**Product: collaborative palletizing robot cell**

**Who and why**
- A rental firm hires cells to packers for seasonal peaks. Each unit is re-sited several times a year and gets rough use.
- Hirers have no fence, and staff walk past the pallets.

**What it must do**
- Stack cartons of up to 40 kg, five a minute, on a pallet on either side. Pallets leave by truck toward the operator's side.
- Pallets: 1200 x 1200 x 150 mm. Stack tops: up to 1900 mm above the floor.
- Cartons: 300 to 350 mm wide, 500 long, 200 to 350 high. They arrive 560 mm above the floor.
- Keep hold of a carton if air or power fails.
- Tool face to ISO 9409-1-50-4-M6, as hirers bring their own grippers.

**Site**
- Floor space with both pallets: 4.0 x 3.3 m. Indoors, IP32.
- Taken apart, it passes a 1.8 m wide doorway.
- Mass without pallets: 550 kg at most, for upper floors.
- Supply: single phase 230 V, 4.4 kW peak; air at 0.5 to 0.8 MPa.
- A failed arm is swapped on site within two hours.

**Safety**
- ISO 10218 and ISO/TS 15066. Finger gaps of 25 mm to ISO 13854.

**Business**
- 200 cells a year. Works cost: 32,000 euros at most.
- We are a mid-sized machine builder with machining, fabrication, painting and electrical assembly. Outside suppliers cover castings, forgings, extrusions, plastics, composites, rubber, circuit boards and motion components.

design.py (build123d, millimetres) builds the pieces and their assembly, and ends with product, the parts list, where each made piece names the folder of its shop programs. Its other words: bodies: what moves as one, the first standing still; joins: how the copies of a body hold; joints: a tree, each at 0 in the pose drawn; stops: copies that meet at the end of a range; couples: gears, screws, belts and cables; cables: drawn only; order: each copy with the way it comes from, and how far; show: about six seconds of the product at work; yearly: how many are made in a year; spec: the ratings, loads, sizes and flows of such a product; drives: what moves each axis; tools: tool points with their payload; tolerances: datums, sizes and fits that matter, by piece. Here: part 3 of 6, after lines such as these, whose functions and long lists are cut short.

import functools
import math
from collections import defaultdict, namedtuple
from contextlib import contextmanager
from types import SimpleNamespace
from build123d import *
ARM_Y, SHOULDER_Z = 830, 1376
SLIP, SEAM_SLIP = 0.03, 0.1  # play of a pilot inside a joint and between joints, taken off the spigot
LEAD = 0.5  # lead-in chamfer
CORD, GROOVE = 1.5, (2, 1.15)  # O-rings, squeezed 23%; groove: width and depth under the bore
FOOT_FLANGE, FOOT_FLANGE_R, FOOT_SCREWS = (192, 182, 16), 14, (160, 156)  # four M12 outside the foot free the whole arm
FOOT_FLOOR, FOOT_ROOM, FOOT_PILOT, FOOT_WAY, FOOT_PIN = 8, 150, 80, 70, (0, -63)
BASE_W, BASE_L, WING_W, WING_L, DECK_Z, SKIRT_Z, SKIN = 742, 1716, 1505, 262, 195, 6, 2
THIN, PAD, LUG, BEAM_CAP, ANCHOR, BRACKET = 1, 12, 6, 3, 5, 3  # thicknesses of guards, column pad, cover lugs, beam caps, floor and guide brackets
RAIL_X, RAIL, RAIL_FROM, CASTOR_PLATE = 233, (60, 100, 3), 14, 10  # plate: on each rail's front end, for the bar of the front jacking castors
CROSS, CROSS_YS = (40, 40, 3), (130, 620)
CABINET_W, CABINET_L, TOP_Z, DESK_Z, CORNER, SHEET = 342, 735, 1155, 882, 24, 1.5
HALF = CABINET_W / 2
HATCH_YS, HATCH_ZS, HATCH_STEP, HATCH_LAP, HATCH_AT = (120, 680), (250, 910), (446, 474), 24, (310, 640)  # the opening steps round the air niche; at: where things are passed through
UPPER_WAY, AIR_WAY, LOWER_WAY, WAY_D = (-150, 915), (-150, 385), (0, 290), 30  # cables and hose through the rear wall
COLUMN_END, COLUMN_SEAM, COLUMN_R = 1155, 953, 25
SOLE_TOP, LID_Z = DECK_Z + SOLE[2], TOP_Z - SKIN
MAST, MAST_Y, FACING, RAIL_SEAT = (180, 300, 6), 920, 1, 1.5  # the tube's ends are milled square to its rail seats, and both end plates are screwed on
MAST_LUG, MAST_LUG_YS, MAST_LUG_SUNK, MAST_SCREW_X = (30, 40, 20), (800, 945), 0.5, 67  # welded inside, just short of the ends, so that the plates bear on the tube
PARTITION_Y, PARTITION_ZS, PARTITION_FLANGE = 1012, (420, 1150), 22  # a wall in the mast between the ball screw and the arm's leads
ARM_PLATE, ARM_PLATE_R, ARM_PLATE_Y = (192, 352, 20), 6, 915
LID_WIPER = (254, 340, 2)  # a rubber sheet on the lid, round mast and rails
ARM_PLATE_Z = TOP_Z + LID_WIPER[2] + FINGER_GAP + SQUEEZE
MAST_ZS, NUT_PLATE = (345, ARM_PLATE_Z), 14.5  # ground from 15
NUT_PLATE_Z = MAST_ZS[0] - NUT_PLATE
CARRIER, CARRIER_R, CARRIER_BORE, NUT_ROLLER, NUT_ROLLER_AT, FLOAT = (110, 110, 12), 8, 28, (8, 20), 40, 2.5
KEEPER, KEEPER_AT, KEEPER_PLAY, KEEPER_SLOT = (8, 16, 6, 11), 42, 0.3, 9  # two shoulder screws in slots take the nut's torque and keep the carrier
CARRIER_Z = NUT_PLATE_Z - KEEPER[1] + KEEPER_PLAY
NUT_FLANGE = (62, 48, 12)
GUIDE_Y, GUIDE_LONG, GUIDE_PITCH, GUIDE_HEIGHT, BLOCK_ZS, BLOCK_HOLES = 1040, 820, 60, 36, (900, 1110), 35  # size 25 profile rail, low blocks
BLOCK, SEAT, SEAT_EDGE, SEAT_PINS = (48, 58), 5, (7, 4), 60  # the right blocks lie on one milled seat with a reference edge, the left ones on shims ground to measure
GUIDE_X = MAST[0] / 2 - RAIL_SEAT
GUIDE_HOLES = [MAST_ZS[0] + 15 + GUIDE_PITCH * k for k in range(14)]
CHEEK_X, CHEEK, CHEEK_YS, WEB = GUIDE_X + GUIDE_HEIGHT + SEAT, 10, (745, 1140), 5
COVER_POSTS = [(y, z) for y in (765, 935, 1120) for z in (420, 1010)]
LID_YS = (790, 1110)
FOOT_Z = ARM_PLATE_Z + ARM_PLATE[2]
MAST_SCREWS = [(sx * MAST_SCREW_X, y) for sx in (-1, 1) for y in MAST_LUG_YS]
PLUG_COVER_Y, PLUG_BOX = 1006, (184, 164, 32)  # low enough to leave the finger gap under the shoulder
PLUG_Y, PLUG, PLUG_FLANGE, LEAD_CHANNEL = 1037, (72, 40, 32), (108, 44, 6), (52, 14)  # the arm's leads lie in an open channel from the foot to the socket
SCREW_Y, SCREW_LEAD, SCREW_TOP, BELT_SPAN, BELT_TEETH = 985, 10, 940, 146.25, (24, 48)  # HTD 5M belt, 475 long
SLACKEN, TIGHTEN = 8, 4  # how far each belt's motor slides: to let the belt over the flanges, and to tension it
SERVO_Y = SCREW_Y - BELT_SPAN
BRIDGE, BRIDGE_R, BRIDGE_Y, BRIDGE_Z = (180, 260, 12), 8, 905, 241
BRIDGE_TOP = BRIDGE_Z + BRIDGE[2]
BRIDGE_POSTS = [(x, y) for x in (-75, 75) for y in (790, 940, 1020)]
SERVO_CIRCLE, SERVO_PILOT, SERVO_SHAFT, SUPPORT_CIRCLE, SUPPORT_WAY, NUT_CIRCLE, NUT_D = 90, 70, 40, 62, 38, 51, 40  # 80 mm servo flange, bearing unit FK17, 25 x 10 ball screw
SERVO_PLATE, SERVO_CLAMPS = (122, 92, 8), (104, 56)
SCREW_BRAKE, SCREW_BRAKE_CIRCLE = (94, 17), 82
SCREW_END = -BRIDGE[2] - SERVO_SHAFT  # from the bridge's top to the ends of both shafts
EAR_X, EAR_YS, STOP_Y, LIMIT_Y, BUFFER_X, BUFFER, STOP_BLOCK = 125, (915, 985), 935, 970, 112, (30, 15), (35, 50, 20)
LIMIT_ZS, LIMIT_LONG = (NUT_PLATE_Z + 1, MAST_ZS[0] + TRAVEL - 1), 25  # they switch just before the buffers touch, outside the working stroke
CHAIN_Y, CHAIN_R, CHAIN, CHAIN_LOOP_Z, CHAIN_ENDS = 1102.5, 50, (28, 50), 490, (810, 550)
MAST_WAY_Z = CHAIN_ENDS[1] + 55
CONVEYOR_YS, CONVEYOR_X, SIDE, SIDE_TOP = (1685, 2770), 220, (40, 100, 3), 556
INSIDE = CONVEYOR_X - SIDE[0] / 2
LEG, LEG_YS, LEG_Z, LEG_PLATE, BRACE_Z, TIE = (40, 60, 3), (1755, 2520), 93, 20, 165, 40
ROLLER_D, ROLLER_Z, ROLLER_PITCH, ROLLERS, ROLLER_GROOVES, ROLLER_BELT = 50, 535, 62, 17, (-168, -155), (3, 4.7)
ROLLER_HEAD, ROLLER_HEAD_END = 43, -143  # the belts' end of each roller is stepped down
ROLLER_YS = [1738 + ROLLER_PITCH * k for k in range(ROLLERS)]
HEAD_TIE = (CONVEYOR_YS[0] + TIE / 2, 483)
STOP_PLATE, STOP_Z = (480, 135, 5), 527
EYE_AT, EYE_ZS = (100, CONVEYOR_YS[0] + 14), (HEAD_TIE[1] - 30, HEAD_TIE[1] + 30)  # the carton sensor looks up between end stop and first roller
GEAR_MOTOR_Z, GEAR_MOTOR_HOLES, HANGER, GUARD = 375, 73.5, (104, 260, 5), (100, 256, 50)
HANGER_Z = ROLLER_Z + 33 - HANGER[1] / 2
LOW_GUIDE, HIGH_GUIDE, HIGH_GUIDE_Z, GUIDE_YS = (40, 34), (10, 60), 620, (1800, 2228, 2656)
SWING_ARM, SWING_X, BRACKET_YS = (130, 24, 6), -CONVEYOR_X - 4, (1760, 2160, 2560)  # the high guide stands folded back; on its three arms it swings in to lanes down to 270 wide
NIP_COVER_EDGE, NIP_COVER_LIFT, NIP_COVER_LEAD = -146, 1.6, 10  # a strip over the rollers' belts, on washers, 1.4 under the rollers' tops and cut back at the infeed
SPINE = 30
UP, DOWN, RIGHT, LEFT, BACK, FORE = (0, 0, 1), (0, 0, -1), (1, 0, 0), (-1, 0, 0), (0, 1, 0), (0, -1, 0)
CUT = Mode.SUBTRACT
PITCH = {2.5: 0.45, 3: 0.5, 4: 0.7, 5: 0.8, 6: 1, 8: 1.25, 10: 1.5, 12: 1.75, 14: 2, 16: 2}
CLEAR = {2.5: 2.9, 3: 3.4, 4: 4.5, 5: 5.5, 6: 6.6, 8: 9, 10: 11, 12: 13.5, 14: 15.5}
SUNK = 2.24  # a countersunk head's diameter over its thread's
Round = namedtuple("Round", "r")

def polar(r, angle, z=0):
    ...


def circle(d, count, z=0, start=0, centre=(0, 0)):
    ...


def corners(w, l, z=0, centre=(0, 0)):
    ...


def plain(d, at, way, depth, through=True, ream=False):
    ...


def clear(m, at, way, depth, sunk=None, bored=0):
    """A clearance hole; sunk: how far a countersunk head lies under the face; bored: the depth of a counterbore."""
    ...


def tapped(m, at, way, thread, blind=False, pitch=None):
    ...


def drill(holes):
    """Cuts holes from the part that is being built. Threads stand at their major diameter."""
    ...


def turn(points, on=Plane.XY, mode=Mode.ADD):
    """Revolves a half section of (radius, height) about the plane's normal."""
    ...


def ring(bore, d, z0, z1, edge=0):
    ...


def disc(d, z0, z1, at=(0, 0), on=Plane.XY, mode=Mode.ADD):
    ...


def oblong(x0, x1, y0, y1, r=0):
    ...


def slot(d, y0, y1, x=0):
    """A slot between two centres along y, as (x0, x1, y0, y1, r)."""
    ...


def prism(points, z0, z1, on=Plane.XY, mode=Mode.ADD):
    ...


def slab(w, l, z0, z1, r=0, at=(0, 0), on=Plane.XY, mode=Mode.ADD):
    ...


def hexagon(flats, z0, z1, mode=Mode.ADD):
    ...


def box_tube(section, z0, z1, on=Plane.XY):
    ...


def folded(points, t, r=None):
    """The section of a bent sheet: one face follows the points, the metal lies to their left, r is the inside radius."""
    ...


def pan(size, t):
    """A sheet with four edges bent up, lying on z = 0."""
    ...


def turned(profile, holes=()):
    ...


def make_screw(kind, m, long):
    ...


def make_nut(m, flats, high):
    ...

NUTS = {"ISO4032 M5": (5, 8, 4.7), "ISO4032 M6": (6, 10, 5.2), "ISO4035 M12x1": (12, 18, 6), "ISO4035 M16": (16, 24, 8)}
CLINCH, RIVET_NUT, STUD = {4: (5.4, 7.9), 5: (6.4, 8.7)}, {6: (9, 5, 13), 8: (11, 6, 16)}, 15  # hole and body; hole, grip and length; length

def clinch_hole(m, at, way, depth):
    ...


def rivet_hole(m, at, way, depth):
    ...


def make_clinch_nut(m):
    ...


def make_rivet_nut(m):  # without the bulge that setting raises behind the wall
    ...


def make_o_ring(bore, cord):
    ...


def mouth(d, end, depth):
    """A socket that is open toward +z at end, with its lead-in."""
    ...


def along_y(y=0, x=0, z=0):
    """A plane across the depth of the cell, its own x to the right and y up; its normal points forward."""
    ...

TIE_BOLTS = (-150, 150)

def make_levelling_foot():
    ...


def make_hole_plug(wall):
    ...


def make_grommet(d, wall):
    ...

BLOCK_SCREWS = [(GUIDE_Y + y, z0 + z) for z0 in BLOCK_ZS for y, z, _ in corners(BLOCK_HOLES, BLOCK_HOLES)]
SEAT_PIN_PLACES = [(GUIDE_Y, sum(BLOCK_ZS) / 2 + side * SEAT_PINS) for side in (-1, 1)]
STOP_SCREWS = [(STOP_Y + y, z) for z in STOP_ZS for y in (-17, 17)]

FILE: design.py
CHEEK_WAY = (CHAIN_Y - 3, CHAIN_ENDS[0] + 50, 58)
CHEEK_WINDOWS = [(790, 885, 222, 660), (790, 885, 700, 1100), (995, 1095, 222, 500), (995, 1095, 540, 790)]
CHEEK_DRILLED = ([clear(6, (CHEEK / 2, *p), LEFT, CHEEK) for p in BLOCK_SCREWS + STOP_SCREWS] + [tapped(5, (CHEEK / 2, *p), LEFT, CHEEK) for p in COVER_POSTS] + [plain(6, (CHEEK / 2, *p), LEFT, CHEEK) for p in SEAT_PIN_PLACES]
                 + [tapped(12, (CHEEK / 2, LIMIT_Y, z), LEFT, CHEEK, pitch=1) for z in LIMIT_ZS] + [tapped(5, (0, y, LID_Z), DOWN, 12, blind=True) for y in LID_YS])


def make_cheek():
    with BuildPart() as cheek:
        prism(oblong(*CHEEK_YS, SOLE_TOP, LID_Z), -CHEEK / 2, CHEEK / 2, Plane.YZ)
        for window in CHEEK_WINDOWS:
            prism(oblong(*window, 20), -CHEEK / 2, CHEEK / 2, Plane.YZ, CUT)
        drill(CHEEK_DRILLED + [plain(CHEEK_WAY[2], (CHEEK / 2, *CHEEK_WAY[:2]), LEFT, CHEEK)])
    return cheek.part


CHAIN_FIXINGS = [(-CHAIN_R + x, CHAIN_ENDS[0] - 15) for x in (-24, 24)]
WEB_TAPS, WEB_EARTH = [tapped(5, (x, 0, z), BACK, WEB) for x, z in CHAIN_FIXINGS], plain(5, (105, 0, LOWER_WAY[1] + 7), BACK, WEB)


def make_column_web():
    with BuildPart() as web:
        prism(oblong(-CHEEK_X, CHEEK_X, SOLE_TOP, LID_Z - 8), -WEB, 0, along_y())
        for z0, z1 in ((222, 470), (510, 750), (870, 1080)):
            prism(oblong(-90, 90, z0, z1, 30), -WEB, 0, along_y(), CUT)
        drill(WEB_TAPS + [WEB_EARTH])
    return web.part


def cover_holes(ys, x):
    return [clear(5, (x, y, z), (-math.copysign(1, x), 0, 0), SHEET) for y, z in COVER_POSTS if y in ys]


def make_side_cover():
    with BuildPart() as cover:
        prism(oblong(CABINET_L, COLUMN_SEAM - 0.5, SOLE_TOP, LID_Z), -SHEET / 2, SHEET / 2, Plane.YZ)
        drill(cover_holes((765, 935), SHEET / 2))
    return cover.part


REAR_COVER_HOLES = cover_holes((1120,), HALF) + cover_holes((1120,), -HALF)


def make_rear_cover():
    with BuildPart() as cover:
        prism(folded([(HALF, COLUMN_SEAM + 0.5), (HALF, COLUMN_END), (-HALF, COLUMN_END), (-HALF, COLUMN_SEAM + 0.5)], SHEET, COLUMN_R - SHEET), SOLE_TOP, LID_Z)
        drill(REAR_COVER_HOLES)
    return cover.part


LID_HOLES = [clear(5, (sx * (CHEEK_X + CHEEK / 2), y, TOP_Z), DOWN, SKIN) for sx in (-1, 1) for y in LID_YS]


def make_column_lid():
    with BuildPart() as lid:
        prism([(-HALF, CABINET_L), (HALF, CABINET_L), (HALF, COLUMN_END, Round(COLUMN_R)), (-HALF, COLUMN_END, Round(COLUMN_R))], LID_Z, TOP_Z)
        slab(MAST[0] + 12, MAST[1] + 8, LID_Z, TOP_Z, 6, (0, MAST_Y), mode=CUT)
        slab(2 * GUIDE_X + 56, 34, LID_Z, TOP_Z, 3, (0, GUIDE_Y), mode=CUT)
        drill(LID_HOLES)
    return lid.part


def make_lid_wiper():
    """Its opening is drawn as it stands against mast and rails; the sheet is cut 1.5 tighter all round, so that its lip presses."""
    w, l, thick = LID_WIPER
    with BuildPart() as wiper:
        slab(w, l, TOP_Z, TOP_Z + thick, 6, (0, MAST_Y))
        slab(MAST[0] + 0.1, MAST[1] + 0.1, TOP_Z, TOP_Z + thick, 2 * MAST[2], (0, MAST_Y), mode=CUT)
        for sx in (-1, 1):
            prism(guide_section(0.05), TOP_Z, TOP_Z + thick, Plane((sx * GUIDE_X, GUIDE_Y, 0), x_dir=(0, -sx, 0), z_dir=UP), CUT)
    return wiper.part


MAST_BACK = MAST_Y + MAST[1] / 2
MAST_RAIL_HOLES = [clear(6, (sx * GUIDE_X, GUIDE_Y, z), (-sx, 0, 0), MAST[2] - RAIL_SEAT) for sx in (-1, 1) for z in GUIDE_HOLES]
MAST_WAY = plain(50, (CHAIN_R - 3, MAST_BACK, MAST_WAY_Z), FORE, MAST[2])
PARTITION_SCREWS = [(PARTITION_Y - PARTITION_FLANGE + 8, z) for z in (PARTITION_ZS[0] + 40, PARTITION_ZS[1] - 40)]
MAST_SIDE_HOLES = [clear(5, (sx * MAST[0] / 2, *p), (-sx, 0, 0), MAST[2], sunk=0.2) for sx in (-1, 1) for p in PARTITION_SCREWS]
MAST_HOLES = [MAST_WAY] + [tapped(5, (CHAIN_R + x, MAST_BACK, CHAIN_ENDS[1] - 15), FORE, MAST[2]) for x in (-24, 24)] + MAST_SIDE_HOLES
SEAT_YS = (GUIDE_Y - 12.5, GUIDE_Y + 11.5)


def make_mast():
    with BuildPart() as mast:
        box_tube(MAST, *MAST_ZS, Plane((0, MAST_Y, 0)))
        for sx in (-1, 1):
            prism(oblong(*sorted((sx * GUIDE_X, sx * MAST[0])), *SEAT_YS), *MAST_ZS, mode=CUT)
        drill(MAST_RAIL_HOLES + MAST_HOLES)
    return mast.part


MAST_INSIDE = MAST[0] / 2 - MAST[2]
MAST_LUG_TAP = [tapped(10, (0, 0, 0), DOWN, MAST_LUG[2])]


def make_mast_lug():
    w, l, h = MAST_LUG
    with BuildPart() as lug:
        slab(w, l, -h, 0, at=(MAST_INSIDE - MAST_SCREW_X - w / 2, 0))
        drill(MAST_LUG_TAP)
    return lug.part


PARTITION_NUTS = [clinch_hole(5, (sx * MAST_INSIDE, *p), (-sx, 0, 0), THIN) for sx in (-1, 1) for p in PARTITION_SCREWS]


def make_cable_partition():
    x, tip = MAST_INSIDE, PARTITION_Y - PARTITION_FLANGE
    with BuildPart() as partition:
        prism(folded([(x, tip), (x, PARTITION_Y), (-x, PARTITION_Y), (-x, tip)], THIN), *PARTITION_ZS)
        drill(PARTITION_NUTS)
    return partition.part


KEEPER_TAPS = [tapped(KEEPER[2], (sx * KEEPER_AT, SCREW_Y, NUT_PLATE_Z), UP, NUT_PLATE) for sx in (-1, 1)]
NUT_PLATE_HOLES = [clear(10, (*p, NUT_PLATE_Z), UP, NUT_PLATE) for p in MAST_SCREWS]


def make_nut_plate():
    with BuildPart() as plate:
        slab(*MAST[:2], NUT_PLATE_Z, MAST_ZS[0], 2 * MAST[2], (0, MAST_Y))
        prism(oblong(-EAR_X, EAR_X, *EAR_YS, 4), NUT_PLATE_Z, MAST_ZS[0])
        slab(104, 108, NUT_PLATE_Z, MAST_ZS[0], 10, (0, round(SERVO_Y) + 2), mode=CUT)
        slab(NUT_FLANGE[0] + 2 * FLOAT + 1, NUT_FLANGE[1] + 6, NUT_PLATE_Z, MAST_ZS[0], 12, (0, SCREW_Y), mode=CUT)
        drill(KEEPER_TAPS + NUT_PLATE_HOLES)
    return plate.part


NUT_SCREWS = [polar(NUT_CIRCLE / 2, a) for a in (-45, 0, 45, 135, 180, 225)]
CARRIER_TAPS = [tapped(6, (x, y, CARRIER[2]), DOWN, CARRIER[2]) for x, y, _ in NUT_SCREWS]
ROLLER_POCKET = NUT_ROLLER[0] - (NUT_PLATE_Z - CARRIER_Z - CARRIER[2])
ROLLER_POCKETS = [(-a, a, sy * NUT_ROLLER_AT - b, sy * NUT_ROLLER_AT + b, 3) for a, b in [((NUT_ROLLER[0] + FLOAT) / 2 + 2, NUT_ROLLER[1] / 2 + 0.3)] for sy in (-1, 1)]
KEEPER_SLOTS = [(sx * KEEPER_AT - a, sx * KEEPER_AT + a, -KEEPER_SLOT / 2, KEEPER_SLOT / 2, 4) for a in [KEEPER[0] / 2 + FLOAT] for sx in (-1, 1)]


def make_nut_carrier():
    w, l, h = CARRIER
    with BuildPart() as carrier:
        slab(w, l, 0, h, CARRIER_R)
        disc(CARRIER_BORE, 0, h, mode=CUT)
        for pocket in ROLLER_POCKETS:
            prism(oblong(*pocket), h - ROLLER_POCKET, h, mode=CUT)
        for way in KEEPER_SLOTS:
            prism(oblong(*way), 0, h, mode=CUT)
        drill(CARRIER_TAPS)
    return carrier.part


CHANNEL_Z, PLUG_SCREW_X = FOOT_Z - LEAD_CHANNEL[1], PLUG_FLANGE[0] / 2 - 6
PLUG_SCREWS, PLUG_POSTS = corners(2 * PLUG_SCREW_X, 32, centre=(0, PLUG_Y)), [(x, 985) for x in (-62, 62)]

PLUG_POCKETS = [(-LEAD_CHANNEL[0] / 2, LEAD_CHANNEL[0] / 2, ARM_Y, PLUG_Y, 7), (-58, 58, PLUG_Y - 26, PLUG_Y + 26, 7)]
PLUG_WAY = (-PLUG[0] / 2 - 4, PLUG[0] / 2 + 4, PLUG_Y - PLUG[1] / 2 - 1, PLUG_Y + PLUG[1] / 2 + 1, 7)
ARM_PLATE_HOLES = [clear(10, (*p, FOOT_Z), DOWN, ARM_PLATE[2], bored=10.5) for p in MAST_SCREWS]
ARM_PLATE_TAPS = ([tapped(12, p, DOWN, ARM_PLATE[2]) for p in corners(*FOOT_SCREWS, FOOT_Z, (0, ARM_Y))] + [tapped(4, (*p[:2], CHANNEL_Z), DOWN, CHANNEL_Z - ARM_PLATE_Z) for p in PLUG_SCREWS]
                  + [tapped(5, (*p, FOOT_Z), DOWN, 12, blind=True) for p in PLUG_POSTS] + [plain(6, (FOOT_PIN[0], ARM_Y + FOOT_PIN[1], FOOT_Z), DOWN, 10, through=False, ream=True)])


def make_arm_plate():
    with BuildPart() as plate:
        slab(*ARM_PLATE[:2], ARM_PLATE_Z, FOOT_Z, ARM_PLATE_R, (0, ARM_PLATE_Y))
        turn(mouth(FOOT_PILOT, FOOT_Z, LEAD_CHANNEL[1]), Plane((0, ARM_Y, 0)), CUT)
        for pocket in PLUG_POCKETS:
            prism(oblong(*pocket), CHANNEL_Z, FOOT_Z, mode=CUT)
        prism(oblong(*PLUG_WAY), ARM_PLATE_Z, FOOT_Z, mode=CUT)
        drill(ARM_PLATE_HOLES + ARM_PLATE_TAPS)
    return plate.part


SOCKET_HOLES = [clear(4, (x, y - PLUG_Y, PLUG_FLANGE[2]), DOWN, PLUG_FLANGE[2]) for x, y, _ in PLUG_SCREWS]
SOCKET_TAPS = [tapped(4, (sx * PLUG_SCREW_X, 0, PLUG_FLANGE[2]), DOWN, PLUG_FLANGE[2]) for sx in (-1, 1)]
ARM_PLUG_HOLES = [clear(4, (sx * PLUG_SCREW_X, 0, PLUG_FLANGE[2] + 5), DOWN, 5) for sx in (-1, 1)]


def plug_nose(play, mode):
    """One corner is cut off as the key."""
    a, b = PLUG[0] / 2 - 4 + play, PLUG[1] / 2 - 4 + play
    prism([(-a, -b), (a, -b), (a, b, 6), (-a, b)], -6 - play, PLUG_FLANGE[2], mode=mode)


def make_arm_socket():  # it faces up; the chain's leads end in its underside
    with BuildPart() as socket:
        slab(*PLUG_FLANGE[:2], 0, PLUG_FLANGE[2], 4)
        slab(*PLUG[:2], -PLUG[2], 0, 3)
        plug_nose(0.2, CUT)
        drill(SOCKET_HOLES + SOCKET_TAPS)
    return socket.part


def make_arm_plug():  # the arm's leads enter its front; it goes in from above when the arm stands
    with BuildPart() as plug:
        slab(*PLUG[:2], PLUG_FLANGE[2], PLUG_FLANGE[2] + PLUG[2], 4)
        slab(PLUG_FLANGE[0], 14, PLUG_FLANGE[2], PLUG_FLANGE[2] + 5, 4)
        plug_nose(0, Mode.ADD)
        drill(ARM_PLUG_HOLES)
    return plug.part


PLUG_COVER_HOLES = [clear(5, (x, PLUG_COVER_Y - y, 0), UP, THIN) for x, y in PLUG_POSTS]


def make_plug_cover():
    with BuildPart() as cover:
        pan(PLUG_BOX, THIN)
        drill(PLUG_COVER_HOLES)
    return cover.part


GUIDE_RAIL_HOLES = [clear(6, (0, z, 22), DOWN, 22, bored=9) for z in GUIDE_HOLES]


def guide_section(gap=0):
    return [(sx * (x + gap), z) for sx in (1, -1) for x, z in [(11.5, 0), (11.5, 7), (9, 9.5), (9, 13.5), (11.5, 16), (11.5, 20 + gap), (9.5, 22 + gap)][::sx]]


def make_guide_rail():
    with BuildPart() as rail:
        prism(guide_section(), -MAST_ZS[0] - GUIDE_LONG, -MAST_ZS[0], Plane.XZ)
        drill(GUIDE_RAIL_HOLES)
    return rail.part


BLOCK_TAPS = [tapped(6, p, DOWN, 8, blind=True) for p in corners(BLOCK_HOLES, BLOCK_HOLES, GUIDE_HEIGHT)]


def make_guide_block():
    with BuildPart() as block:
        slab(*BLOCK, 5.5, GUIDE_HEIGHT)
        slab(46, 84, 5.5, GUIDE_HEIGHT - 1)
        prism(guide_section(0.05), -50, 50, Plane.XZ, CUT)
        drill(BLOCK_TAPS)
    return block.part


SHIM_HOLES = [clear(6, p, UP, SEAT) for p in corners(BLOCK_HOLES, BLOCK_HOLES)]


def make_block_shim():
    with BuildPart() as shim:
        slab(*BLOCK, 0, SEAT, 2)
        drill(SHIM_HOLES)
    return shim.part


SEAT_X, SEAT_ZS = CHEEK_X - SEAT, (BLOCK_ZS[0] - BLOCK[1] / 2, BLOCK_ZS[1] + BLOCK[1] / 2)
SEAT_FRONT, SEAT_SHOULDER = GUIDE_Y - BLOCK[0] / 2, GUIDE_Y + BLOCK[0] / 2
SEAT_HOLES = [clear(6, (SEAT_X, *p), RIGHT, SEAT) for p in BLOCK_SCREWS] + [plain(6, (SEAT_X, *p), RIGHT, SEAT) for p in SEAT_PIN_PLACES]


def make_block_seat():
    wide, high = SEAT_EDGE
    with BuildPart() as seat:
        prism([(CHEEK_X, SEAT_FRONT), (CHEEK_X, SEAT_SHOULDER + wide), (SEAT_X - high, SEAT_SHOULDER + wide), (SEAT_X - high, SEAT_SHOULDER), (SEAT_X, SEAT_SHOULDER), (SEAT_X, SEAT_FRONT)], *SEAT_ZS)
        drill(SEAT_HOLES)
    return seat.part


STOP_TAPS = [tapped(6, (0, y, 0), LEFT, 14, blind=True) for y in (-17, 17)] + [tapped(8, (BUFFER_X - CHEEK_X, 0, STOP_BLOCK[2] / 2), DOWN, STOP_BLOCK[2])]


def make_stop_block():
    w, l, h = STOP_BLOCK
    with BuildPart() as block:
        slab(w, l, -h / 2, h / 2, at=(-w / 2, 0))
        drill(STOP_TAPS)
    return block.part


def make_buffer():
    return turned([(0, -16), (4, -16, 0.5), (4, 0), (BUFFER[0] / 2, 0), (BUFFER[0] / 2, BUFFER[1], 2), (0, BUFFER[1])])


def make_barrel_sensor(long):
    return turned(ring(0, 12, -long, 0, 0.5))


SERVO_SCREWS, SUPPORT_SCREWS = circle(SERVO_CIRCLE, 4, 0, 45), circle(SUPPORT_CIRCLE, 4, 0, 45)
BRIDGE_HOLES = [clear(8, (*p, BRIDGE_TOP), DOWN, BRIDGE[2]) for p in BRIDGE_POSTS]
SCREW_BRAKE_SCREWS = circle(SCREW_BRAKE_CIRCLE, 4)
SCREW_ENCODER_SCREWS = [(sx * 14, -52, 4) for sx in (-1, 1)]
BRIDGE_TAPS = [tapped(m, (x, SCREW_Y + y, BRIDGE_TOP), DOWN, BRIDGE[2]) for m, places in ((6, SUPPORT_SCREWS), (5, SCREW_BRAKE_SCREWS), (4, SCREW_ENCODER_SCREWS)) for x, y, _ in places]
SERVO_CLAMP_HOLES = [clear(6, p, DOWN, BRIDGE[2]) for p in corners(*SERVO_CLAMPS, BRIDGE_TOP, (0, SERVO_Y))]
SERVO_WINDOW = (-42, 42, SERVO_Y - 41 - TIGHTEN, SERVO_Y + 41 + SLACKEN, 7)
SERVO_SLOTS = [slot(h.d, h.at[1] - TIGHTEN, h.at[1] + SLACKEN, h.at[0]) for h in SERVO_CLAMP_HOLES]


def make_drive_bridge():
    with BuildPart() as bridge:
        slab(*BRIDGE[:2], BRIDGE_Z, BRIDGE_TOP, BRIDGE_R, (0, BRIDGE_Y))
        for opening in (SERVO_WINDOW, *SERVO_SLOTS):
            prism(oblong(*opening), BRIDGE_Z, BRIDGE_TOP, mode=CUT)
        turn(mouth(SUPPORT_WAY, BRIDGE_TOP, BRIDGE[2]), Plane((0, SCREW_Y, 0)), CUT)
        drill(BRIDGE_HOLES + BRIDGE_TAPS)
    return bridge.part


SERVO_PLATE_TAPS = [tapped(6, p, DOWN, SERVO_PLATE[2]) for p in SERVO_SCREWS + corners(*SERVO_CLAMPS)]


def make_servo_plate():
    with BuildPart() as plate:
        slab(*SERVO_PLATE[:2], -SERVO_PLATE[2], 0, 4)
        disc(SERVO_PILOT + 0.3, -SERVO_PLATE[2], 0, mode=CUT)
        drill(SERVO_PLATE_TAPS)
    return plate.part


SCREW_BRAKE_HOLES = [clear(5, (x, y, -SCREW_BRAKE[1]), UP, SCREW_BRAKE[1], bored=5.5) for x, y, _ in SCREW_BRAKE_SCREWS]


def make_screw_brake():  # on the screw itself, so that the mast does not hang on the belt
    r, long, pilot = SCREW_BRAKE[0] / 2, SCREW_BRAKE[1], (SUPPORT_WAY - SEAM_SLIP) / 2
    return turned([(16, -long), (r, -long, LEAD), (r, 0, LEAD), (pilot, 0), (pilot, 2, LEAD), (16, 2), (16, -3.8), (34, -3.8), (34, -7.2), (16, -7.2)], SCREW_BRAKE_HOLES)


def make_screw_brake_disc():
    low = -SCREW_BRAKE[1] - 1
    with BuildPart() as rotor:
        turn([(7, low, LEAD), (15, low), (15, -7), (33.5, -7), (33.5, -4), (15, -4), (15, -1), (7, -1, LEAD)])
        keyway(14, low, -1)
    return rotor.part


def spacer_profile(bore, long):
    return ring(bore, 20, 0, long, LEAD)


BRIDGE_POST = BRIDGE_Z - SOLE_TOP


def make_bridge_post():
    return turned(spacer_profile(8, BRIDGE_POST))


SCREW_ENCODER_HOLES = [clear(4, p, DOWN, 4) for p in SCREW_ENCODER_SCREWS]


def make_screw_encoder():  # its nose reads the magnet ring on the screw, just over the bearing unit
    with BuildPart() as head:
        slab(40, 25, 0, 4, 3, (0, -45.5))
        slab(12, 14, 0, 52, at=(0, -40))
        slab(12, 26, 47, 52, at=(0, -34))
        drill(SCREW_ENCODER_HOLES)
    return head.part


SERVO_HOLES = [plain(7.5, (x, y, 8), DOWN, 8) for x, y, _ in SERVO_SCREWS]


def make_lift_servo():
    with BuildPart() as servo:
        slab(80, 80, 0, 8, 6)
        disc(SERVO_PILOT, -3, 0)
        prism([(x, y, 24) for x, y, _ in corners(80, 80)], 8, 140)
        disc(68, 140, 170)
        disc(19.1, -3, 60, mode=CUT)
        drill(SERVO_HOLES)
    return servo.part


def key_of(d):
    """DIN 6885: a key's side, and its depth in the shaft and in the hub."""
    return (6, 3.5, 2.8) if d > 17 else (5, 3, 2.3)


def make_key(d):
    side, depth, _ = key_of(d)
    with BuildPart() as key:
        with BuildSketch(Plane.YZ.offset(depth - d / 2)), Locations((0, 10)):
            SlotOverall(18, side, rotation=90)
        extrude(amount=-side)
    return key.part


def keyway(bore, z0, z1):
    side, _, depth = key_of(bore)
    prism(oblong(-bore / 2 - depth, 0, -side / 2, side / 2), z0, z1, mode=CUT)


def pulley_seat(d, z):
    """The key's seat, and a flat for the set screw, on a shaft's end that begins at z."""
    add(Pos(0, 0, z) * make_key(d), mode=CUT)
    slab(2, d, z, z + 20, at=(d / 2, 0), mode=CUT)


def make_motor_shaft(d, z0, z1):
    with BuildPart() as shaft:
        turn(ring(0, d, z0, z1, LEAD))
        pulley_seat(d, z0)
    return shaft.part


def pulley_r(teeth):
    return teeth * 5 / (2 * math.pi) - 0.57


def pulley_tap(teeth, bore):
    return tapped(5, (pulley_r(teeth), 0, 11), LEFT, pulley_r(teeth) - bore / 2)


def make_pulley(teeth, bore):
    r = pulley_r(teeth)
    with BuildPart() as pulley:
        turn([(bore / 2, 0, LEAD), (r + 2.5, 0), (r + 2.5, 1.5), (r, 2), (r, 20), (r + 2.5, 20.5), (r + 2.5, 22), (bore / 2, 22, LEAD)])
        with BuildSketch(Plane.XY.offset(2)), PolarLocations(r - 0.6, teeth, 180 / teeth):
            Circle(1.5)
        extrude(amount=18, mode=CUT)
        keyway(bore, 0, 22)
        drill([pulley_tap(teeth, bore)])
    return pulley.part


def make_belt(r1, r2, span, thick, wide):
    """A closed belt round two wheels, the second one span along +x."""
    lean = math.degrees(math.acos((r1 - r2) / span))
    with BuildPart() as belt:
        for out, mode in ((thick, Mode.ADD), (0, CUT)):
            a, b = (lambda t: Vector(polar(r1 + out, t))), (lambda t: Vector(span, 0) + Vector(polar(r2 + out, t)))
            loop = [Edge.make_three_point_arc(a(lean), a(180), a(-lean)), Edge.make_line(a(-lean), b(-lean)), Edge.make_three_point_arc(b(-lean), b(0), b(lean)), Edge.make_line(b(lean), a(lean))]
            extrude(Face(Wire(loop)), wide / 2, both=True, mode=mode)
    return belt.part


BRAKE_KEY_Z = -32.2


def make_ball_screw():
    with BuildPart() as screw:
        turn([(0, SCREW_END), (7, SCREW_END, LEAD), (7, -13), (8.5, -13, LEAD), (8.5, 46), (12.5, 46, 1), (12.5, SCREW_TOP - BRIDGE_TOP, 1.5), (0, SCREW_TOP - BRIDGE_TOP)])
        pulley_seat(14, SCREW_END)
        add(Pos(0, 0, BRAKE_KEY_Z) * make_key(14), mode=CUT)
    return screw.part


BALL_NUT_HOLES = [clear(6, p, DOWN, NUT_FLANGE[2]) for p in NUT_SCREWS]


def make_ball_nut():
    d, flats, thick = NUT_FLANGE
    with BuildPart() as nut:
        turn([(12.55, -thick), (d / 2, -thick, LEAD), (d / 2, 0), (NUT_D / 2, 0), (NUT_D / 2, 73, 1), (12.55, 73)])
        slab(2 * d, flats, -thick, 73, mode=Mode.INTERSECT)
        drill(BALL_NUT_HOLES)
    return nut.part


SUPPORT_HOLES = [clear(6, (x, y, 22), DOWN, 22) for x, y, _ in SUPPORT_SCREWS]


def make_screw_support():
    with BuildPart() as support:
        disc(77, 0, 22)
        slab(61, 61, 0, 22, mode=Mode.INTERSECT)
        disc(50, 22, 45)
        disc(26.2, 0, 45, mode=CUT)
        drill(SUPPORT_HOLES)
    return support.part


def make_screw_lock_nut():
    with BuildPart() as nut:
        hexagon(24, -12, -2.5)
        disc(26, -2.5, -2)
        disc(17, -12, 0, mode=CUT)
    return nut.part


def chain_fixings():
    fixed = [clear(5, (x, CHEEK_YS[1] - WEB - 4, z), BACK, 4) for x, z in CHAIN_FIXINGS]
    return fixed, [clear(5, (CHAIN_R + x, MAST_BACK + 4, CHAIN_ENDS[1] - 15), FORE, 4) for x in (-24, 24)]


def make_cable_chain(moving_end):
    (high, wide), (fixed, moving), on = CHAIN, CHAIN_ENDS, along_y(CHAIN_Y)
    band = lambda h: [(-CHAIN_R - h, fixed), (-CHAIN_R - h, CHAIN_LOOP_Z - CHAIN_R - h, Round(CHAIN_R + h)), (CHAIN_R + h, CHAIN_LOOP_Z - CHAIN_R - h, Round(CHAIN_R + h)), (CHAIN_R + h, moving),
                      (CHAIN_R - h, moving), (CHAIN_R - h, CHAIN_LOOP_Z - CHAIN_R + h, Round(CHAIN_R - h)), (h - CHAIN_R, CHAIN_LOOP_Z - CHAIN_R + h, Round(CHAIN_R - h)), (h - CHAIN_R, fixed)]
    with BuildPart() as chain:
        prism(band(high / 2), -wide / 2, wide / 2, on)
        prism(band(high / 2 - 3), 4 - wide / 2, wide / 2 - 4, on, CUT)
        for x, top in ((-CHAIN_R, fixed), (CHAIN_R, moving)):  # windows between the links' crossbars
            for z in range(top - 42, CHAIN_LOOP_Z, -30):
                slab(high + 2, 16, 4 - wide / 2, wide / 2 - 4, at=(x, z), on=on, mode=CUT)
        for x, z, y0, y1 in ((-CHAIN_R, fixed, CHAIN_Y + wide / 2, CHEEK_YS[1] - WEB), (CHAIN_R, moving, CHAIN_Y - wide / 2, MAST_BACK)):
            slab(high, abs(y1 - y0), z - 30, z, at=(x, (y0 + y1) / 2))
            slab(62, 4, z - 30, z, at=(x, y1 - math.copysign(2, y1 - y0)))
        drill([h for end in chain_fixings() for h in end])
        slab(2 * CHAIN_R, 200, moving - 30.2 - 0.3 * (not moving_end), moving, at=(CHAIN_R, CHAIN_Y), mode=Mode.INTERSECT if moving_end else CUT)
    return chain.part


# ================================================================ Conveyor
SIDE_Z, LEG_TOP = SIDE_TOP - SIDE[1] / 2, SIDE_TOP - SIDE[1]
BEARING_EARS = (-25, 25)
BEARING_BOLTS = [ROLLER_YS[-1] + y for y in BEARING_EARS]
HANGER_SCREWS = [(ROLLER_YS[-1] + y, 484) for y in (-35, 25)]
SWING_PIVOTS, LOW_GUIDE_SCREWS = [(SWING_X, y + SWING_ARM[0]) for y in BRACKET_YS], [(CONVEYOR_X, y) for y in GUIDE_YS]


def side_nuts(hand):
    wall = SIDE[2]
    return ([rivet_hole(6, (hand * INSIDE, y, ROLLER_Z), (hand, 0, 0), wall) for y in BEARING_BOLTS] + [rivet_hole(6, (*p, SIDE_TOP), DOWN, wall) for p in (SWING_PIVOTS if hand < 0 else LOW_GUIDE_SCREWS)]
            + [rivet_hole(6, (-INSIDE - SIDE[0], *p), RIGHT, wall) for p in HANGER_SCREWS if hand < 0])


def side_holes(hand):
    inner, outer, out, inward, wall = hand * INSIDE, hand * (INSIDE + SIDE[0]), (hand, 0, 0), (-hand, 0, 0), SIDE[2]
    return ([plain(12.2, (inner, y, ROLLER_Z), out, wall) for y in ROLLER_YS[:-1]] + [plain(18, (inner, ROLLER_YS[-1], ROLLER_Z), out, wall), clear(8, (inner, *HEAD_TIE), out, wall), plain(16, (outer, *HEAD_TIE), inward, wall)]
            + side_nuts(hand) + [plain(18, (outer, ROLLER_YS[-1], ROLLER_Z), inward, wall)] * (hand < 0))


def make_conveyor_side(hand):
    with BuildPart() as side:
        box_tube(SIDE, -CONVEYOR_YS[1], -CONVEYOR_YS[0], along_y(0, hand * CONVEYOR_X, SIDE_Z))
        drill(side_holes(hand))
    return side.part


TIE_ZS = (BRACE_Z, LEG_TOP - 30)
LEG_HOLES = [h for z in TIE_ZS for h in (clear(8, (-LEG[0] / 2, 0, z), RIGHT, LEG[2]), plain(16, (LEG[0] / 2, 0, z), LEFT, LEG[2]))]


def make_conveyor_leg():
    with BuildPart() as leg:
        box_tube(LEG, LEG_Z, LEG_TOP)
        drill(LEG_HOLES)
    return leg.part


LEG_PLATE_TAP = [tapped(16, (0, 0, LEG_Z), DOWN, LEG_PLATE)]


def make_leg_plate():
    with BuildPart() as plate:
        slab(LEG[0] - 2, LEG[1] - 2, LEG_Z - LEG_PLATE, LEG_Z, 5)
        drill(LEG_PLATE_TAP)
    return plate.part


BRACE_YS = (LEG_YS[0] + LEG[1] / 2, LEG_YS[1] - LEG[1] / 2)


def make_conveyor_brace():
    with BuildPart() as brace:
        box_tube(CROSS, -BRACE_YS[1], -BRACE_YS[0], along_y())
    return brace.part


SPINE_HOLES = [clear(8, (0, -way * TIE / 2, 0), (0, way, 0), TIE) for way in (1, -1)]
SPINE_YS = (LEG_YS[0] + TIE / 2, LEG_YS[1] - TIE / 2)
SPINE_TAPS = [tapped(8, (0, y, 0), way, 23, blind=True) for y, way in zip(SPINE_YS, (BACK, FORE))]


def make_spine():
    with BuildPart() as spine:
        slab(SPINE, SPINE, -SPINE_YS[1], -SPINE_YS[0], on=along_y())
        drill(SPINE_TAPS)
    return spine.part


def tie_holes(kind):
    ends = [tapped(8, (sx * INSIDE, 0, 0), (-sx, 0, 0), 22, blind=True) for sx in (-1, 1)]
    across = {"plain": SPINE_HOLES[1:], "head": [tapped(8, (x, -TIE / 2, 0), BACK, 18, blind=True) for x in TIE_BOLTS] + [plain(12.5, (EYE_AT[0], EYE_AT[1] - HEAD_TIE[0], TIE / 2), DOWN, TIE)],
              "dock": [clear(8, (x, TIE / 2, 0), FORE, TIE) for x in TIE_BOLTS] + SPINE_HOLES[:1]}
    return ends + across[kind]


def make_tie(kind):
    with BuildPart() as tie:
        slab(TIE, TIE, -INSIDE, INSIDE, on=Plane.YZ)
        drill(tie_holes(kind))
    return tie.part


DOCK_SPACER = LEG_YS[0] - TIE / 2 - BASE_L


def make_dock_spacer():
    return turned(spacer_profile(9, DOCK_SPACER))


STOP_FACE = CONVEYOR_YS[0] - STOP_PLATE[2]
END_STOP_HOLES = [clear(8, (x, STOP_FACE, HEAD_TIE[1]), BACK, STOP_PLATE[2]) for x in TIE_BOLTS]


def make_end_stop():
    with BuildPart() as stop:
        slab(*STOP_PLATE[:2], 0, STOP_PLATE[2], 4, (0, STOP_Z), along_y(CONVEYOR_YS[0]))
        drill(END_STOP_HOLES)
    return stop.part


GROOVE_R = ROLLER_HEAD / 2 - ROLLER_BELT[0] - 0.5


def roller_skin(end):
    r, head = ROLLER_D / 2, ROLLER_HEAD / 2
    track = lambda z: [(head, z - 4), (GROOVE_R, z - 2.8), (GROOVE_R, z + 2.8), (head, z + 4)]
    return [(head, -end, 1.5), *[p for z in ROLLER_GROOVES for p in track(z)], (head, ROLLER_HEAD_END), (r, ROLLER_HEAD_END, 1.5), (r, end, 1.5)]


def make_roller():
    end = INSIDE - 4
    return turned([(6.05, -end), *roller_skin(end), (6.05, end)])


def make_roller_axle():
    ends = [(7.5, INSIDE - 3.8), (7.5, INSIDE - 0.5), (6, INSIDE - 0.5), (6, INSIDE + 10, 1), (0, INSIDE + 10)]
    return turned([(p[0], -p[1], *p[2:]) for p in ends[::-1]] + [(6, 3.8 - INSIDE), (6, INSIDE - 3.8)] + ends)


PULLEY_X = -(INSIDE + SIDE[0] + HANGER[2] + 6)


def make_drive_roller():
    end = INSIDE - 22
    with BuildPart() as roller:
        turn([(0, PULLEY_X - 22), (7.5, PULLEY_X - 22, LEAD), (7.5, -end), *roller_skin(end), (7.5, end), (7.5, INSIDE, LEAD), (0, INSIDE)])
        pulley_seat(15, PULLEY_X - 22)
    return roller.part


FLANGE_BEARING_HOLES = [clear(6, (x, 0, 6), DOWN, 6) for x in BEARING_EARS]
BEARING_SET_SCREW = tapped(4, (0, 11, 17.5), FORE, 3.5)


def make_flange_bearing():
    with BuildPart() as unit:
        prism([(-42, 0, Round(8)), (0, -23, Round(19)), (42, 0, Round(8)), (0, 23, Round(19))], 0, 6)
        disc(36, 0, 14)
        disc(22.2, 0, 14, mode=CUT)
        drill(FLANGE_BEARING_HOLES)
    return unit.part


HANGER_X = -(INSIDE + SIDE[0] + HANGER[2])
GEAR_MOTOR_SCREWS = corners(GEAR_MOTOR_HOLES, GEAR_MOTOR_HOLES, centre=(ROLLER_YS[-1], GEAR_MOTOR_Z))
GUARD_POSTS = [(ROLLER_YS[-1] + y, 450) for y in (-36, 36)]
HANGER_HOLES = [clear(6, (HANGER_X, *p[:2]), RIGHT, HANGER[2]) for p in HANGER_SCREWS + GEAR_MOTOR_SCREWS]
HANGER_TAPS, HANGER_EARTH = [tapped(5, (HANGER_X, *p), RIGHT, HANGER[2]) for p in GUARD_POSTS], plain(5, (HANGER_X, ROLLER_YS[-1], GEAR_MOTOR_Z - 56), RIGHT, HANGER[2])


def make_motor_hanger():
    with BuildPart() as hanger:
        slab(*HANGER[:2], HANGER_X, HANGER_X + HANGER[2], 4, (ROLLER_YS[-1], HANGER_Z), Plane.YZ)
        for d, y, z in [(35, ROLLER_YS[-1], GEAR_MOTOR_Z)] + [(CLEAR[6], y, z) for y, z, _ in GEAR_MOTOR_SCREWS]:
            prism(oblong(*slot(d, z - TIGHTEN, z + SLACKEN, y)), HANGER_X, HANGER_X + HANGER[2], Plane.YZ, CUT)
        drill(HANGER_HOLES[:2] + HANGER_TAPS + [HANGER_EARTH, plain(20, (HANGER_X, ROLLER_YS[-1], ROLLER_Z), RIGHT, HANGER[2])])
    return hanger.part


GEAR_MOTOR_TAPS = [tapped(6, p, UP, 14, blind=True) for p in corners(GEAR_MOTOR_HOLES, GEAR_MOTOR_HOLES)]


def make_gear_motor():
    with BuildPart() as motor:
        slab(90, 90, 0, 65, 6)
        disc(34, -4, 0)
        disc(86, 65, 190)
        slab(92, 92, 190, 245, 10)
        disc(15.1, -4, 40, mode=CUT)
        drill(GEAR_MOTOR_TAPS)
    return motor.part


GUARD_HOLES = [clear(5, (y - ROLLER_YS[-1], z - HANGER_Z, 0), UP, THIN) for y, z in GUARD_POSTS]


def make_belt_guard():
    with BuildPart() as guard:
        pan((*GUARD[:2], GUARD[2] + THIN), THIN)
        drill(GUARD_HOLES)
    return guard.part


LOW_GUIDE_HOLES = [clear(6, (*p, SIDE_TOP + LOW_GUIDE[1]), DOWN, LOW_GUIDE[1], sunk=1.5) for p in LOW_GUIDE_SCREWS]


def make_low_guide():
    with BuildPart() as guide:
        slab(*LOW_GUIDE, -CONVEYOR_YS[1], -CONVEYOR_YS[0], 0, (CONVEYOR_X, SIDE_TOP + LOW_GUIDE[1] / 2), along_y())
        drill(LOW_GUIDE_HOLES)
    return guide.part


HIGH_GUIDE_X, HIGH_GUIDE_YS = -INSIDE - 2, (CONVEYOR_YS[0] + 10, CONVEYOR_YS[1] + 20)
HIGH_GUIDE_HOLES = [clear(6, (HIGH_GUIDE_X + HIGH_GUIDE[0] / 2, y, HIGH_GUIDE_Z), LEFT, HIGH_GUIDE[0], sunk=0.5) for y in BRACKET_YS]


def make_high_guide():
    with BuildPart() as guide:
        slab(*HIGH_GUIDE, -HIGH_GUIDE_YS[1], -HIGH_GUIDE_YS[0], 0, (HIGH_GUIDE_X, HIGH_GUIDE_Z), along_y())
        drill(HIGH_GUIDE_HOLES)
    return guide.part


NIP_COVER_Z = SIDE_TOP + NIP_COVER_LIFT
SWING_Z = NIP_COVER_Z + THIN
BRACKET_X, BRACKET_Z = HIGH_GUIDE_X - HIGH_GUIDE[0] / 2, SWING_Z + SWING_ARM[2]
BRACKET_HOLES = [clear(6, (SWING_X, 0, BRACKET_Z + BRACKET), DOWN, BRACKET), clear(6, (BRACKET_X, 0, HIGH_GUIDE_Z), LEFT, BRACKET)]
SWING_PIVOT, SWING_TAP = [clear(6, (SWING_X, SWING_ARM[0], BRACKET_Z), DOWN, SWING_ARM[2])], [tapped(6, (SWING_X, 0, BRACKET_Z), DOWN, SWING_ARM[2])]


def make_nip_cover():
    with BuildPart() as cover:
        outer, (head, infeed) = 1 - INSIDE - SIDE[0], CONVEYOR_YS
        prism([(outer, head, Round(4)), (NIP_COVER_EDGE, head, Round(4)), (NIP_COVER_EDGE, infeed, NIP_COVER_LEAD), (outer, infeed, Round(4))], NIP_COVER_Z, SWING_Z)
        drill([clear(6, (*p, SWING_Z), DOWN, THIN) for p in SWING_PIVOTS])
    return cover.part


def make_swing_arm():
    with BuildPart() as arm:
        prism(oblong(*slot(SWING_ARM[1], 0, SWING_ARM[0], SWING_X)), SWING_Z, BRACKET_Z)
        drill(SWING_PIVOT + SWING_TAP)
    return arm.part


def make_guide_bracket():
    with BuildPart() as bracket:
        prism(folded([(-INSIDE - SIDE[0], BRACKET_Z), (BRACKET_X, BRACKET_Z), (BRACKET_X, HIGH_GUIDE_Z + 16)], BRACKET), -20, 20, along_y())
        drill(BRACKET_HOLES)
    return bracket.part


# ================================================================ Pieces, their places and the order of assembly
PIECES, MAKERS, PLACES, BODIES, JOINS, OPEN_STEPS = {}, {}, defaultdict(list), defaultdict(list, frame=[]), [], [[]]
HERE = Location()
ALUMINIUM, CAST, STEEL, SHEET_STEEL = "aluminium 6061-T6", "aluminium A356", "mild steel S235", "steel DC01"
SILVER, WHITE, BLACK, GREY = "#b4b6ba paint", "#dedede paint", "#1c1c1c paint", "#c4c5c8 paint"


def frame_at(origin, z=UP, x=None):
    return Location(Plane(origin=origin, z_dir=z, x_dir=x))


def point(at, p):
    return (at * Pos(*p)).position


def heading(at, way):
    return point(at, way) - at.position


def listed(v):
    return [round(c, 4) + 0.0 for c in Vector(v)]


def thread(d, pitch, start, end, male=False):
    return {"male": male, "d": d, "pitch": pitch, "from": listed(start), "to": listed(end)}


def taps(holes):
    return [thread(h.tap, h.pitch, h.at, Vector(h.at) + Vector(h.way) * h.thread) for h in holes if h.tap]


def made(name, maker, material, finish, *sizes, folder=None, **more):
    PIECES[name] = {"folder": folder or name.lower().replace(" ", "_"), "material": material, "finish": finish, **more}
    MAKERS[name] = (maker, *sizes)
    return name


def bought(name, maker, label, finish, grams, *sizes, **more):
    PIECES[name] = {"bought": label, **({"finish": finish} if finish else {}), **({"grams": grams} if grams else {}), **more}
    MAKERS[name] = (maker, *sizes)
    return name


def copy_of(piece, body, at=HERE):
    PLACES[piece].append(at)
    BODIES[body].append(f"{piece}-{len(PLACES[piece])}")
    return BODIES[body][-1]


def step(names, way=None, travel=300, hatch=False, **how):
    """One step of the order. With hatch, the pieces come into the cabinet through its service opening."""
    if hatch:
        first = Vector(way).normalized() * max(travel, 50)
        middle = sum((PLACES[piece][int(k) - 1].position for piece, k in (name.rsplit("-", 1) for name in names)), Vector()) / len(names)
        how["path"] = [listed(first), listed(Vector(0, *HATCH_AT) - middle - first), [-CABINET_W, 0, 0]]
    elif way is not None:
        how.update({"from": listed(Vector(way).normalized()), "travel": travel})
    OPEN_STEPS[-1].append({"put": names, **how})


def put(piece, body, at=HERE, way=None, travel=300, joins=None, **how):
    name = copy_of(piece, body, at)
    step([name], way, travel, **how)
    JOINS.extend([name, other, kind] for other, kind in (joins or {}).items())
    return name


def put_unit(parts, way=None, travel=300):
    """The fixed and the moving part of one bought unit, each as (piece, body, place)."""
    names = [copy_of(*part) for part in parts]
    step(names, way, travel)
    return names


@contextmanager
def group(name, way=None, travel=300, **how):
    OPEN_STEPS.append([])
    yield
    steps = OPEN_STEPS.pop()
    OPEN_STEPS[-1].append({"group": name, "steps": steps})
    step(["@" + name], way, travel, **how)


def screws(m, long, body, at, holes, kind="ISO4762", finish=None, hatch=False):
    """A screw in each of the clearance holes of a piece that stands at that place."""
    sunk = bool(holes[0].sink)
    kind = "ISO10642" if sunk else kind
    word = {"ISO4762": "Cap screw", "ISO7380": "Button screw", "ISO10642": "Countersunk screw", "ISO4026": "Set screw"}[kind]
    piece = bought(f"{word} M{m}x{long}, thread lock", make_screw, f"{kind} M{m}x{long}", finish or "blackened steel", None, kind, m, long)
    by_way = defaultdict(list)
    for h in holes:
        seat = Vector(h.at) + Vector(h.way) * ((h.sink - SUNK * m) / 2 if sunk else h.bore[1] if h.bore else 0)
        by_way[tuple(listed(-heading(at, h.way)))].append(copy_of(piece, body, at * frame_at(seat, -Vector(h.way))))
    for way, names in by_way.items():
        step(names, way, long + 2, hatch)
    return [name for names in by_way.values() for name in names]


def o_ring(name, socket, body, groove_top, way=DOWN):
    bore = round(socket - 2 * GROOVE[1], 1)
    put(bought(f"{name} O-ring", make_o_ring, f"ORING {bore:g}x{CORD}", None, None, bore, CORD), body, groove_top * Pos(0, 0, -GROOVE[0] / 2), heading(groove_top, way), 20)


def inserts(piece, kind, host, at, holes, deep=0, body="frame"):
    """A clinch part from behind, or a rivet nut from the front, in each of the host's holes."""
    for h in holes:
        place = at * frame_at(Vector(h.at) + Vector(h.way) * deep, Vector(h.way) * (1 if deep else -1))
        put(piece, body, place, heading(place, UP), 20, {host: kind})


def clinch_nuts(m, host, holes, at=HERE, body="frame"):
    inserts(bought(f"Clinch nut M{m}", make_clinch_nut, f"CLINCH M{m}", None, None, m), "press", host, at, holes, holes[0].depth, body)


def rivet_nuts(m, host, holes, at=HERE):
    _, grip, long = RIVET_NUT[m]
    inserts(bought(f"Rivet nut M{m}", make_rivet_nut, f"countersunk blind rivet nut M{m}", "steel", m - 2, m, material=STEEL, threads=[thread(m, PITCH[m], (0, 0, -grip), (0, 0, -long))]), "crimp", host, at, holes)


def nut(name, size, at, travel=30, **how):
    put(bought(name, make_nut, size, "zinc steel", None, *NUTS[size]), "frame", at, heading(at, UP), travel, **how)


def stud(name, host, place):
    put(bought(name, turned, f"STUD M5x{STUD}", None, None, [(0, 0), (2.5, 0), (2.5, STUD, 0.6), (0, STUD)]), "frame", place, heading(place, DOWN), 20, {host: "press"})


def earth_stud(host, h, at=HERE):
    """A stud on bare metal; its nut holds the wire's ring lug."""
    place = at * frame_at(h.at, h.way)
    stud("Earth stud", host, place)
    nut("Earth nut", "ISO4032 M5", place * Pos(0, 0, h.depth))


def panel_part(piece, at, sheet=SHEET):
    """An M22 part from the front of a panel, and its ring nut from behind."""
    name = put(piece, "frame", at, heading(at, UP), 80)
    put("Ring nut", "frame", at * Pos(0, 0, -sheet - 5), heading(at, DOWN), 62, hatch=sheet == SHEET)
    return name


def m22(back):
    return [thread(22, 1.5, (0, 0, 0), (0, 0, -back), male=True)]


# ---------------------------------------------------------------- Base
bought("Weld nut", make_nut, "DIN 929 weld nut M16", "steel", 28, 16, 24, 13, material=STEEL, threads=[thread(16, 2, (0, 0, 0), (0, 0, 13))])
bought("Jack screw", make_screw, "hexagon socket jack screw M16 x 100", "zinc steel", 150, "ISO4026", 16, 100, threads=[thread(16, 2, (0, 0, 0), (0, 0, -100), male=True)])
bought("Levelling foot", make_levelling_foot, "levelling foot M16 x 130, pad 70", "zinc steel", 420, threads=[thread(16, 2, (0, 0, 22), (0, 0, 150), male=True)])
bought("Ring nut", make_nut, "ring nut M22 x 1.5", "black plastic", 4, 22, 27, 5, threads=[thread(22, 1.5, (0, 0, 0), (0, 0, 5))])
bought("Hole plug", make_hole_plug, "hole plug for a 44 hole", "black plastic", 12, SKIN + RAIL[2] + 0.2, material="LDPE")


def stand_on_foot(x, y, under):
    with group(f"foot {len(PLACES['Levelling foot']) + 1}", DOWN, 90):
        put("Levelling foot", "frame", Pos(x, y, 0))
        nut("Foot lock nut", "ISO4035 M16", Pos(x, y, under - 8), 100)


def grommet(d, wall, body, at, host, **how):
    piece = bought(f"Grommet {d}", make_grommet, f"grommet for a {d} hole in a {wall:g} wall", "black rubber", d // 4, d, wall, material="rubber EPDM")
    put(piece, body, at, heading(at, UP), 20, {host: "snap"}, **how)
